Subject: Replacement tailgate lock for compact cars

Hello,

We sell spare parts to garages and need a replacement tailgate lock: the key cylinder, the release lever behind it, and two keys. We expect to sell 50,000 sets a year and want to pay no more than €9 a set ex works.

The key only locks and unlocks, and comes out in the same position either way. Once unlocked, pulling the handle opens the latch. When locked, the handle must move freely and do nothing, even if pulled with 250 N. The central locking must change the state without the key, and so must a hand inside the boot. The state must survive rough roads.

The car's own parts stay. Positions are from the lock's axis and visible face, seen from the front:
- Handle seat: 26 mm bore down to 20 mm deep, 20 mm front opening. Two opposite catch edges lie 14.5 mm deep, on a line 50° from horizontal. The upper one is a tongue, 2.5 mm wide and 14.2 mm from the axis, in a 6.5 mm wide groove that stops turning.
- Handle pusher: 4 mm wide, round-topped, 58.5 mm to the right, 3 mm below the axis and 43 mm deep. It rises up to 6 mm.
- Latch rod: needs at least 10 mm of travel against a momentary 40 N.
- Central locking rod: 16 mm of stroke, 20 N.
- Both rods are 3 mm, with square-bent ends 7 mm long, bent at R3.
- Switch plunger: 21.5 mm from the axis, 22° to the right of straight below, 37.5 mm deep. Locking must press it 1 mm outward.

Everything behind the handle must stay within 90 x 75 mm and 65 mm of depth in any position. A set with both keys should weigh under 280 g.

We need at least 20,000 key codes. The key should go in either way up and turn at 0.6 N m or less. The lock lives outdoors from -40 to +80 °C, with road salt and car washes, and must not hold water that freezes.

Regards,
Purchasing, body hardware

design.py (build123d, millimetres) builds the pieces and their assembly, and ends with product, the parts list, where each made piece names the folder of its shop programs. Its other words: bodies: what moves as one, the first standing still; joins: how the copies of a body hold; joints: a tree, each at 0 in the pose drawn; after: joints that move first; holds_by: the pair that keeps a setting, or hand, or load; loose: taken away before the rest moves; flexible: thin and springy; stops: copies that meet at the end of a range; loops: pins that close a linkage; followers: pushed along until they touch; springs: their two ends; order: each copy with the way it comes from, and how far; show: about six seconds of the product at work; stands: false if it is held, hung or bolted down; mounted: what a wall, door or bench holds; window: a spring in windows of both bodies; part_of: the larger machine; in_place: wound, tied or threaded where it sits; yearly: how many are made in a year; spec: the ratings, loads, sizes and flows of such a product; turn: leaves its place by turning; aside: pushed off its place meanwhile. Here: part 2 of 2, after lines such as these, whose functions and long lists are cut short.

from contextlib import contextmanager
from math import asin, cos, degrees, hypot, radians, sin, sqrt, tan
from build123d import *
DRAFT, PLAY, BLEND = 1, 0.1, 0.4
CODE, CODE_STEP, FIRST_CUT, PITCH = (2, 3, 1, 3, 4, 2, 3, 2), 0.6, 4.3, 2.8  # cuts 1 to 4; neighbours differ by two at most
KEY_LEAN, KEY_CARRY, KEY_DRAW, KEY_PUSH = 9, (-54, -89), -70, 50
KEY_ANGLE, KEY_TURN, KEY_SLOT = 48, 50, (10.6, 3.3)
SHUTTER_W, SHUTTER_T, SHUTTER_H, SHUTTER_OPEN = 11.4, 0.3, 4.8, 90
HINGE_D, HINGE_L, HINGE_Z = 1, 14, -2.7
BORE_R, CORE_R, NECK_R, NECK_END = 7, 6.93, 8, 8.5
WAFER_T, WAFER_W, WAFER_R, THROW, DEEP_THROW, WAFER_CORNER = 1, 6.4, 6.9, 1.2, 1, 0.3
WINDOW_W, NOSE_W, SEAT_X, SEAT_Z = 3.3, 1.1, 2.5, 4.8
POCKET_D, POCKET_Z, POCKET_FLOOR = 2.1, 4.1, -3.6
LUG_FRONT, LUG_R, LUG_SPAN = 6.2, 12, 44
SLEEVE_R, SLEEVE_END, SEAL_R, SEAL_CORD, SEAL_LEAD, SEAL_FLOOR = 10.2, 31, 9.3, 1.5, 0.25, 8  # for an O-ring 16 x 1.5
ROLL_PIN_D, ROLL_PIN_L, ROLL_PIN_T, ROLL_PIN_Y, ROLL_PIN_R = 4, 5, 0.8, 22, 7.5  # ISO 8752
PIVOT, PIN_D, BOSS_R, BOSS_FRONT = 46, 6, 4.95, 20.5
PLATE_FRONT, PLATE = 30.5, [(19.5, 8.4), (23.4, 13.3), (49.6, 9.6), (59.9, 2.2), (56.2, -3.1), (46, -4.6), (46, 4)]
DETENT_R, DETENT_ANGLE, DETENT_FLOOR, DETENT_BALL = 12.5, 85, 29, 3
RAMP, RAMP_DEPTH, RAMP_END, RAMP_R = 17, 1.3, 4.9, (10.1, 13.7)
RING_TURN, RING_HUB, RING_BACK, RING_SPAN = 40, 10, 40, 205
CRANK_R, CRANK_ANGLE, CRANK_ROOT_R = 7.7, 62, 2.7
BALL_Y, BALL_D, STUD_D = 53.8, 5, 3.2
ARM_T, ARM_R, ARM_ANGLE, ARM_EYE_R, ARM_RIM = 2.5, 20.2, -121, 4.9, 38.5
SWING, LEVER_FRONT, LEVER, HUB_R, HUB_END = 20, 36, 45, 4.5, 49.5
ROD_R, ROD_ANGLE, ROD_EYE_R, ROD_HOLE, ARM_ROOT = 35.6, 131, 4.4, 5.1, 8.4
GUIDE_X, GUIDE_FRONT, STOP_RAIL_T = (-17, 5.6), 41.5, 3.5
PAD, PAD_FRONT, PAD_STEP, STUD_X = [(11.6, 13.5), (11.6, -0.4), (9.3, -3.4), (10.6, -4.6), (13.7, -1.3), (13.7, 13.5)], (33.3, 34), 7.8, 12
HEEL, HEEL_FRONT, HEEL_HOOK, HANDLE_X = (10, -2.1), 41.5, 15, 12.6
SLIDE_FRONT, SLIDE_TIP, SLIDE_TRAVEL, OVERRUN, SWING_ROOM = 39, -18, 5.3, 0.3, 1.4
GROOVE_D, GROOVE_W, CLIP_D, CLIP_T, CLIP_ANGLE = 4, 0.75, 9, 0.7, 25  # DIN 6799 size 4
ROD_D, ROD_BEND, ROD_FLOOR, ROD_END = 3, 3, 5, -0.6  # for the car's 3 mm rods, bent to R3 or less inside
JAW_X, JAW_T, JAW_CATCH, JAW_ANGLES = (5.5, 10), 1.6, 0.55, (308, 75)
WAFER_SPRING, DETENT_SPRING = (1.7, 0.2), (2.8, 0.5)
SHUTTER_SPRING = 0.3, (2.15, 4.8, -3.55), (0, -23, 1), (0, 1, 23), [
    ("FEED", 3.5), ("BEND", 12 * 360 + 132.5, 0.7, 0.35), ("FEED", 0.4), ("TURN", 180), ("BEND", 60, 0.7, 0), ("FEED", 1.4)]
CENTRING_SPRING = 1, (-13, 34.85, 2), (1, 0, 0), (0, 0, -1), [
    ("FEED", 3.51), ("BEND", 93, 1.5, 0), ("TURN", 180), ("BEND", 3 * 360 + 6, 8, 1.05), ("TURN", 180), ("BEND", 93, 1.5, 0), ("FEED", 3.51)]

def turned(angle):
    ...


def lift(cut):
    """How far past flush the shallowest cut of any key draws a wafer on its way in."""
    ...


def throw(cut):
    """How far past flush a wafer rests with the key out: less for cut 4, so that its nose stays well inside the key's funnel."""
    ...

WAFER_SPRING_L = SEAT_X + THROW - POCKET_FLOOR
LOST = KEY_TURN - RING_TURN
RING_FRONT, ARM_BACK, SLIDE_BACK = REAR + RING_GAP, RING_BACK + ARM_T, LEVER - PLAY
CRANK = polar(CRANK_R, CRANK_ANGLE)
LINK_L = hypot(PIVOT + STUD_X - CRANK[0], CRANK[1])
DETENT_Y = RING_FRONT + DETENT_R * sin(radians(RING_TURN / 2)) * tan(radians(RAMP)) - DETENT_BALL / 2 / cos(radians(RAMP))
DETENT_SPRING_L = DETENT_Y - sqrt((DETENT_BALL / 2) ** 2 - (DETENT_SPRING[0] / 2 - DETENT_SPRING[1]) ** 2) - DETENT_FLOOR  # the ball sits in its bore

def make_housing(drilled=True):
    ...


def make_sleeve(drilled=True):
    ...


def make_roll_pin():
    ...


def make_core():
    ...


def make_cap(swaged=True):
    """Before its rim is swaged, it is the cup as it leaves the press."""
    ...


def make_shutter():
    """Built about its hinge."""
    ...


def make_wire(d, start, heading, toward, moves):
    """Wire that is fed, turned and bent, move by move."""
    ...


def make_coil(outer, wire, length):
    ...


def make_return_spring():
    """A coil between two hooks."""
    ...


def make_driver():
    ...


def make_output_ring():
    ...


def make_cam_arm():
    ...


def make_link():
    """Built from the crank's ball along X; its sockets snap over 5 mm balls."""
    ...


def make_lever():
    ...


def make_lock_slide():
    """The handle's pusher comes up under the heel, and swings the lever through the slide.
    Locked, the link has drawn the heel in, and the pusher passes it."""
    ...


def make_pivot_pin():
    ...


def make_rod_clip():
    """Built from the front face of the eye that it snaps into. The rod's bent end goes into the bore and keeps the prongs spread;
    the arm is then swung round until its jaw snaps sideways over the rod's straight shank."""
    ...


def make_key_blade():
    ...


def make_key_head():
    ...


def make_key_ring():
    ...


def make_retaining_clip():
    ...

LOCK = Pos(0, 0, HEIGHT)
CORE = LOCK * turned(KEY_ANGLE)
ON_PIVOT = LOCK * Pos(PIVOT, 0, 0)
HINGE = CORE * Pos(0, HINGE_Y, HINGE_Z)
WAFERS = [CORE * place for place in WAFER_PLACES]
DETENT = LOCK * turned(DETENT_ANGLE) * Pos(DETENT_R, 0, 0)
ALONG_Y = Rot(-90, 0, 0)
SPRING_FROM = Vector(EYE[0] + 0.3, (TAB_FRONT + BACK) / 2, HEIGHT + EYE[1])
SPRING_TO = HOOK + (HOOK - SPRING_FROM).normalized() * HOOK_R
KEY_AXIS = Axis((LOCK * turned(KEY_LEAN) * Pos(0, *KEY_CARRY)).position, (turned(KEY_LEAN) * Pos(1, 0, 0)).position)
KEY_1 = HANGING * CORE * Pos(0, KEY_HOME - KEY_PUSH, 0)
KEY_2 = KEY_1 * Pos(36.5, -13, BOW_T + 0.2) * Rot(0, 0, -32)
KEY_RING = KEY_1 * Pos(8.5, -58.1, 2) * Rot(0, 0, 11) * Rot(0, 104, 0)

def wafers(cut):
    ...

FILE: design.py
if __name__ == "__main__":
    wafer_spring, rod_clip, clip = make_coil(*WAFER_SPRING, WAFER_SPRING_L), make_rod_clip(), make_retaining_clip()
    blade, head = make_key_blade(), make_key_head()
    assembly = Compound(children=[
        LOCK * make_housing(),  # Housing-1
        CORE * make_sleeve(),  # Sleeve-1
        CORE * Pos(0, ROLL_PIN_Y, ROLL_PIN_R) * make_roll_pin(),  # Roll pin-1
        CORE * make_core(),  # Core-1
        CORE * make_cap(),  # Cap-1
        HINGE * make_shutter(),  # Shutter-1
        HINGE * Rot(0, 90, 0) * Pos(0, 0, -HINGE_L / 2) * Solid.make_cylinder(HINGE_D / 2, HINGE_L),  # Shutter pin-1
        CORE * make_wire(*SHUTTER_SPRING),  # Shutter spring-1
        *wafers(1),  # Wafer A
        *wafers(2),  # Wafer B
        *wafers(3),  # Wafer C
        *wafers(4),  # Wafer D
        *[place * Pos(POCKET_FLOOR, 0, POCKET_Z) * Rot(0, 90, 0) * wafer_spring for place in WAFERS],  # Wafer spring
        LOCK * Pos(0, (LUG_FRONT + SEAL_FLOOR) / 2, 0) * ALONG_Y * Solid.make_torus(NECK_R + SEAL_CORD / 2, SEAL_CORD / 2),  # Head seal-1
        LOCK * make_wire(*CENTRING_SPRING),  # Centring spring-1
        LOCK * make_driver(),  # Driver-1
        DETENT * Pos(0, DETENT_FLOOR, 0) * ALONG_Y * make_coil(*DETENT_SPRING, DETENT_SPRING_L),  # Detent spring-1
        DETENT * Pos(0, DETENT_Y, 0) * Solid.make_sphere(DETENT_BALL / 2),  # Detent ball-1
        LOCK * make_output_ring(),  # Output ring-1
        LOCK * make_cam_arm(),  # Cam arm-1
        LOCK * Pos(CRANK[0], 0, CRANK[1]) * turned(-degrees(asin(CRANK[1] / LINK_L))) * make_link(),  # Link-1
        ON_PIVOT * make_lock_slide(),  # Lock slide-1
        ON_PIVOT * make_lever(),  # Lever-1
        ON_PIVOT * make_pivot_pin(),  # Pivot pin-1
        ON_PIVOT * Pos(0, BOSS_FRONT - PLAY - CLIP_T, 0) * turned(CLIP_ANGLE) * ALONG_Y * clip,  # Retaining clip-1
        LOCK * Pos(0, ARM_BACK, 0) * turned(CRANK_ANGLE) * ALONG_Y * clip,  # Retaining clip-2
        ON_PIVOT * turned(ROD_ANGLE) * Pos(ROD_R, LEVER, 0) * turned(JAW_ANGLES[0] - ROD_ANGLE) * rod_clip,  # Rod clip-1
        LOCK * turned(ARM_ANGLE) * Pos(ARM_R, RING_BACK, 0) * turned(JAW_ANGLES[1] - ARM_ANGLE) * rod_clip,  # Rod clip-2
        Plane(SPRING_FROM, z_dir=SPRING_TO - SPRING_FROM) * make_return_spring(),  # Return spring-1
        *[key * blade for key in (KEY_1, KEY_2)],  # Key blade
        *[key * head for key in (KEY_1, KEY_2)],  # Key head
        KEY_RING * make_key_ring(),  # Key ring-1
    ])


def made(name, material, finish, **more):
    return {name: {"folder": name.lower().replace(" ", "_"), "material": material, "finish": finish, **more}}


def point(place, *at):
    return list((place * Pos(*at)).position)


def way(place, *along):
    return list((Rot(place.orientation) * Pos(*along)).position)


NUMBERS = range(1, len(CODE) + 1)
WAFER_NAMES = [f"Wafer {'ABCD'[cut - 1]}-{CODE[:k + 1].count(cut)}" for k, cut in enumerate(CODE)]
AHEAD, BEHIND = [0, -1, 0], [0, 1, 0]
KEY_IN = {"key.turn": 90, "key.slide": KEY_PUSH}
CAST = "zinc", "zinc"

product = {
    "name": "Tailgate lock cylinder with release lever",
    "yearly": 50000,
    "pieces": {
        **made("Housing", *CAST), **made("Sleeve", *CAST), **made("Core", *CAST), **made("Driver", *CAST),
        **made("Output ring", *CAST), **made("Lever", *CAST), **made("Lock slide", *CAST),
        **made("Cap", "stainless steel 304", "stainless steel", set=True),
        **made("Shutter", "stainless steel 304", "stainless steel"),
        **{name: piece for code in "ABCD" for name, piece in made(f"Wafer {code}", "brass C260", "brass").items()},
        **made("Wafer spring", "stainless steel 304", "stainless steel"),
        **made("Detent spring", "stainless steel 304", "stainless steel"),
        **made("Shutter spring", "stainless spring steel 301", "stainless steel"),
        **made("Centring spring", "stainless spring steel 301", "stainless steel"),
        **made("Return spring", "spring steel", "zinc steel"),
        **made("Pivot pin", "cold-heading steel C10C", "zinc steel"),
        **made("Cam arm", "PA6-GF30", "black plastic"),
        **made("Link", "acetal (POM)", "black plastic"),
        **made("Rod clip", "acetal (POM)", "white plastic"),
        **made("Key blade", "nickel silver", "nickel"),
        **made("Key head", "PA6-GF30", "black plastic"),
        "Shutter pin": {"bought": "ISO2338 1x14", "finish": "stainless steel"},
        "Roll pin": {"bought": "spring pin ISO 8752 4x5", "material": "spring steel", "finish": "zinc steel", "grams": 0.3},
        # 50 Shore A, greased. It closes only the gap round the core: water that passes the shutter drains out along the lower channel
        "Head seal": {"bought": "ORING 16x1.5", "material": "silicone"},
        "Detent ball": {"bought": "BALL 3", "material": "stainless steel 420"},
        "Retaining clip": {"bought": "DIN6799 4", "finish": "blackened steel", "flexible": True},
        "Key ring": {"bought": "split key ring 25", "material": "spring steel", "finish": "nickel", "grams": 0.75},
    },

    "bodies": {
        "housing": ["Housing-1", "Sleeve-1", "Roll pin-1", "Head seal-1"],
        "core": ["Core-1", "Cap-1", "Shutter pin-1", "Shutter spring-1", "Driver-1", "Retaining clip-2", *[f"Wafer spring-{k}" for k in NUMBERS]],
        "keys": ["Key blade-1", "Key head-1", "Key blade-2", "Key head-2", "Key ring-1"],
        "shutter": ["Shutter-1"],
        **{f"wafer {k}": [name] for k, name in zip(NUMBERS, WAFER_NAMES)},
        "ring": ["Output ring-1", "Cam arm-1", "Rod clip-2"],
        "ball": ["Detent ball-1"],
        "link": ["Link-1"],
        "lever": ["Lever-1", "Pivot pin-1", "Retaining clip-1", "Rod clip-1"],
        "slide": ["Lock slide-1"],
    },
    "joins": [
        ["Cap-1", "Core-1", "crimp"], ["Pivot pin-1", "Lever-1", "press"], ["Roll pin-1", "Housing-1", "press"],
        ["Rod clip-1", "Lever-1", "snap"], ["Rod clip-2", "Cam arm-1", "snap"],
        *[[f"Key head-{k}", f"Key blade-{k}", "overmould"] for k in (1, 2)],
        *[[f"Key head-{k}", "Key ring-1", "linked"] for k in (1, 2)],
    ],
    "joints": [
        {"name": "ring", "type": "hinge", "on": "housing", "moves": "ring", "at": point(LOCK, 0, RING_BACK - 1, 0), "axis": AHEAD, "range": [0, RING_TURN],
         "after": {**KEY_IN, "core": LOST, "lever": 0}, "holds_by": ["Detent ball-1", "Output ring-1"]},
        {"name": "core", "type": "hinge", "on": "ring", "moves": "core", "at": point(LOCK, 0, RING_BACK - 1, 0), "axis": AHEAD, "range": [-KEY_TURN, LOST], "after": KEY_IN},
        {"name": "key", "type": "turn-slide", "on": "core", "moves": "keys", "at": list(KEY_AXIS.position), "axis": BEHIND, "about": list(KEY_AXIS.direction),
         "range": {"turn": [0, 90], "slide": [KEY_DRAW, KEY_PUSH]}, "after": {"key.slide": KEY_DRAW, "key.turn": 90}, "loose": True, "holds_by": "hand"},
        {"name": "shutter", "type": "hinge", "on": "core", "moves": "shutter", "at": point(HINGE, 0, 0, 0), "axis": way(HINGE, -1, 0, 0), "range": [0, SHUTTER_OPEN]},
        *[{"name": f"wafer {k}", "type": "slide", "on": "core", "moves": f"wafer {k}", "at": point(place, 0, 0, 0), "axis": way(place, -1, 0, 0), "range": [0, throw(cut) + lift(cut) + 0.05]}
          for k, place, cut in zip(NUMBERS, WAFERS, CODE)],
        {"name": "detent", "type": "slide", "on": "housing", "moves": "ball", "at": point(DETENT, 0, DETENT_Y, 0), "axis": AHEAD, "range": [0, RAMP_DEPTH]},
        # Both sockets snap over their balls, and can tilt further than the linkage asks
        {"name": "link", "type": "ball", "on": "ring", "moves": "link", "at": point(LOCK, CRANK[0], BALL_Y, CRANK[1]), "axis": AHEAD,
         "range": {"tilt": [-5, 5], "lean": [-5, 5], "turn": [-RING_TURN - 2, 6]}},
        {"name": "lever", "type": "hinge", "on": "housing", "moves": "lever", "at": point(ON_PIVOT, 0, PLATE_FRONT, 0), "axis": AHEAD, "range": [0, SWING],
         "after": {"ring": 0}},
        {"name": "slide", "type": "slide", "on": "lever", "moves": "slide", "at": point(ON_PIVOT, 0, GUIDE_FRONT + 1.5, 0), "axis": [-1, 0, 0], "range": [-SWING_ROOM, SLIDE_TRAVEL + OVERRUN]},
    ],
    "loops": [{"between": ["link", "slide"], "type": "ball", "at": point(ON_PIVOT, STUD_X, BALL_Y, 0), "axis": AHEAD}],
    "followers": [
        {"joint": "shutter", "between": ["Shutter-1", "Key blade-1"], "toward": -1},
        *[{"joint": f"wafer {k}", "between": [name, "Key blade-1"], "toward": -1} for k, name in zip(NUMBERS, WAFER_NAMES)],
        {"joint": "detent", "between": ["Detent ball-1", "Output ring-1"], "toward": -1},
    ],
    "stops": [
        *[{"joint": "core", "at": end, "between": ["Driver-1", "Output ring-1"]} for end in (-KEY_TURN, LOST)],
        *[{"joint": "ring", "at": end, "between": ["Output ring-1", "Housing-1"]} for end in (0, RING_TURN)],
        *[{"joint": "lever", "at": end, "between": ["Lever-1", "Housing-1"]} for end in (0, SWING)],
    ],
    "springs": [
        {"copy": "Return spring-1", "from": ["housing", list(SPRING_FROM)], "to": ["lever", list(SPRING_TO)]},
        {"copy": "Detent spring-1", "from": ["housing", point(DETENT, 0, DETENT_FLOOR, 0)], "to": ["ball", point(DETENT, 0, DETENT_FLOOR + DETENT_SPRING_L, 0)]},
        {"copy": "Shutter spring-1", "from": ["core", point(CORE, *SHUTTER_SPRING[1])], "to": ["shutter", point(CORE, -2.15, 0.85, 0.1)]},
        {"copy": "Centring spring-1", "from": ["housing", point(LOCK, *CENTRING_SPRING[1])], "to": ["core", point(LOCK, -13, 31.7, -2)], "window": True},
        *[{"copy": f"Wafer spring-{k}", "from": ["core", point(place, POCKET_FLOOR, 0, POCKET_Z)], "to": [f"wafer {k}", point(place, SEAT_X + THROW, 0, POCKET_Z)]}
          for k, place in zip(NUMBERS, WAFERS)],
    ],
    "order": [
        {"put": ["Housing-1"]},
        {"group": "core", "steps": [
            {"put": ["Core-1"]},
            *[{"put": [copy], "from": way(place, 1, 0, 0), "travel": 16} for k, name, place in zip(NUMBERS, WAFER_NAMES, WAFERS) for copy in (f"Wafer spring-{k}", name)],
            {"group": "shutter", "steps": [
                {"put": ["Shutter-1"]},
                {"put": ["Shutter spring-1"], "from": BEHIND, "travel": 8},
                {"put": ["Shutter pin-1"], "from": way(HINGE, 1, 0, 0), "travel": 16}]},
            {"put": ["@shutter"], "from": AHEAD, "travel": 10},
            {"put": ["Cap-1"], "from": AHEAD, "travel": 10},
            {"put": ["Head seal-1"], "from": BEHIND, "travel": 45},
            # The fixture, or a key, holds the wafers flush while the sleeve goes on
            {"put": ["Sleeve-1"], "from": BEHIND, "travel": 45, "aside": {name: way(place, -throw(cut), 0, 0) for name, place, cut in zip(WAFER_NAMES, WAFERS, CODE)}}]},
        {"put": ["@core"], "from": AHEAD, "travel": 45},
        {"put": ["Roll pin-1"], "from": way(CORE, 0, 0, 1), "travel": 8},
        *[{"put": [copy], "from": BEHIND, "travel": 25} for copy in ("Centring spring-1", "Driver-1", "Detent spring-1", "Detent ball-1", "Output ring-1", "Cam arm-1")],
        {"put": ["Retaining clip-2"], "from": way(turned(CRANK_ANGLE), -1, 0, 0), "travel": 30},
        {"put": ["Rod clip-2"], "from": BEHIND, "travel": 12},
        {"group": "lever", "steps": [
            {"put": ["Lever-1"]},
            {"put": ["Pivot pin-1"], "from": BEHIND, "travel": 40},
            {"put": ["Lock slide-1"], "from": AHEAD, "travel": 45},
            {"put": ["Rod clip-1"], "from": BEHIND, "travel": 12}]},
        {"put": ["@lever"], "from": BEHIND, "travel": 45},
        {"put": ["Retaining clip-1"], "from": way(turned(CLIP_ANGLE), -1, 0, 0), "travel": 12},
        {"put": ["Link-1"], "from": BEHIND, "travel": 10},
        {"put": ["Return spring-1"], "from": [0, 0, -1], "travel": 15},  # hooked into the eye, then stretched over the arm
        # Each head is moulded round its blade, not pushed on
        *[{"group": f"key {k}", "steps": [{"put": [f"Key blade-{k}"]}, {"put": [f"Key head-{k}"], "from": way(key, 0, -1, 0), "travel": 50}]} for k, key in ((1, KEY_1), (2, KEY_2))],
        {"group": "keys", "steps": [
            {"put": ["@key 1"]},
            {"put": ["@key 2"], "from": way(KEY_1, 0, 0, 1), "travel": 10},
            {"put": ["Key ring-1"], "in_place": "threaded"}]},
        {"put": ["@keys"], "from": AHEAD, "travel": 60},
    ],
    "show": [{"move": move, "seconds": seconds} for move, seconds in [
        ({"key.slide": KEY_DRAW}, 0.4), ({"key.turn": 90}, 0.5), ({"key.slide": KEY_PUSH}, 1.2),  # key in
        ({"core": LOST}, 0.15), ({"ring": RING_TURN, "lever": 0}, 0.6), ({"core": -RING_TURN}, 0.4),  # lock
        ({"core": -KEY_TURN}, 0.15), ({"ring": 0, "lever": 0}, 0.6), ({"core": 0}, 0.4),  # unlock
        ({"key.slide": KEY_DRAW}, 0.6), ({"key.turn": 0}, 0.3), ({"key.slide": 0}, 0.2),  # key out
        ({"lever": SWING, "ring": 0}, 0.6), ({"lever": 0, "ring": 0}, 0.4)]],  # release the latch
    "spec": {"loads": [{"on": "Rod clip-1", "newtons": 40, "way": way(turned(ROD_ANGLE), 0, 0, -1), "at": point(ON_PIVOT * turned(ROD_ANGLE), ROD_R, LEVER + ARM_T / 2, -ROD_D / 2)},
                       {"joint": "core", "newton_metres": 0.6},
                       {"on": "Lock slide-1", "newtons": 250, "way": [0, 0, 1], "at": point(ON_PIVOT, HANDLE_X, HEEL_FRONT + 1.5, HEEL[1] - 0.7)}],  # the handle, pulled hard
             "work": [{"drive": "ring", "by": "finger", "out": "slide", "travel": 5, "newtons": 5}]},
    "stands": False, "mounted": ["Housing-1"], "part_of": "car tailgate",
}
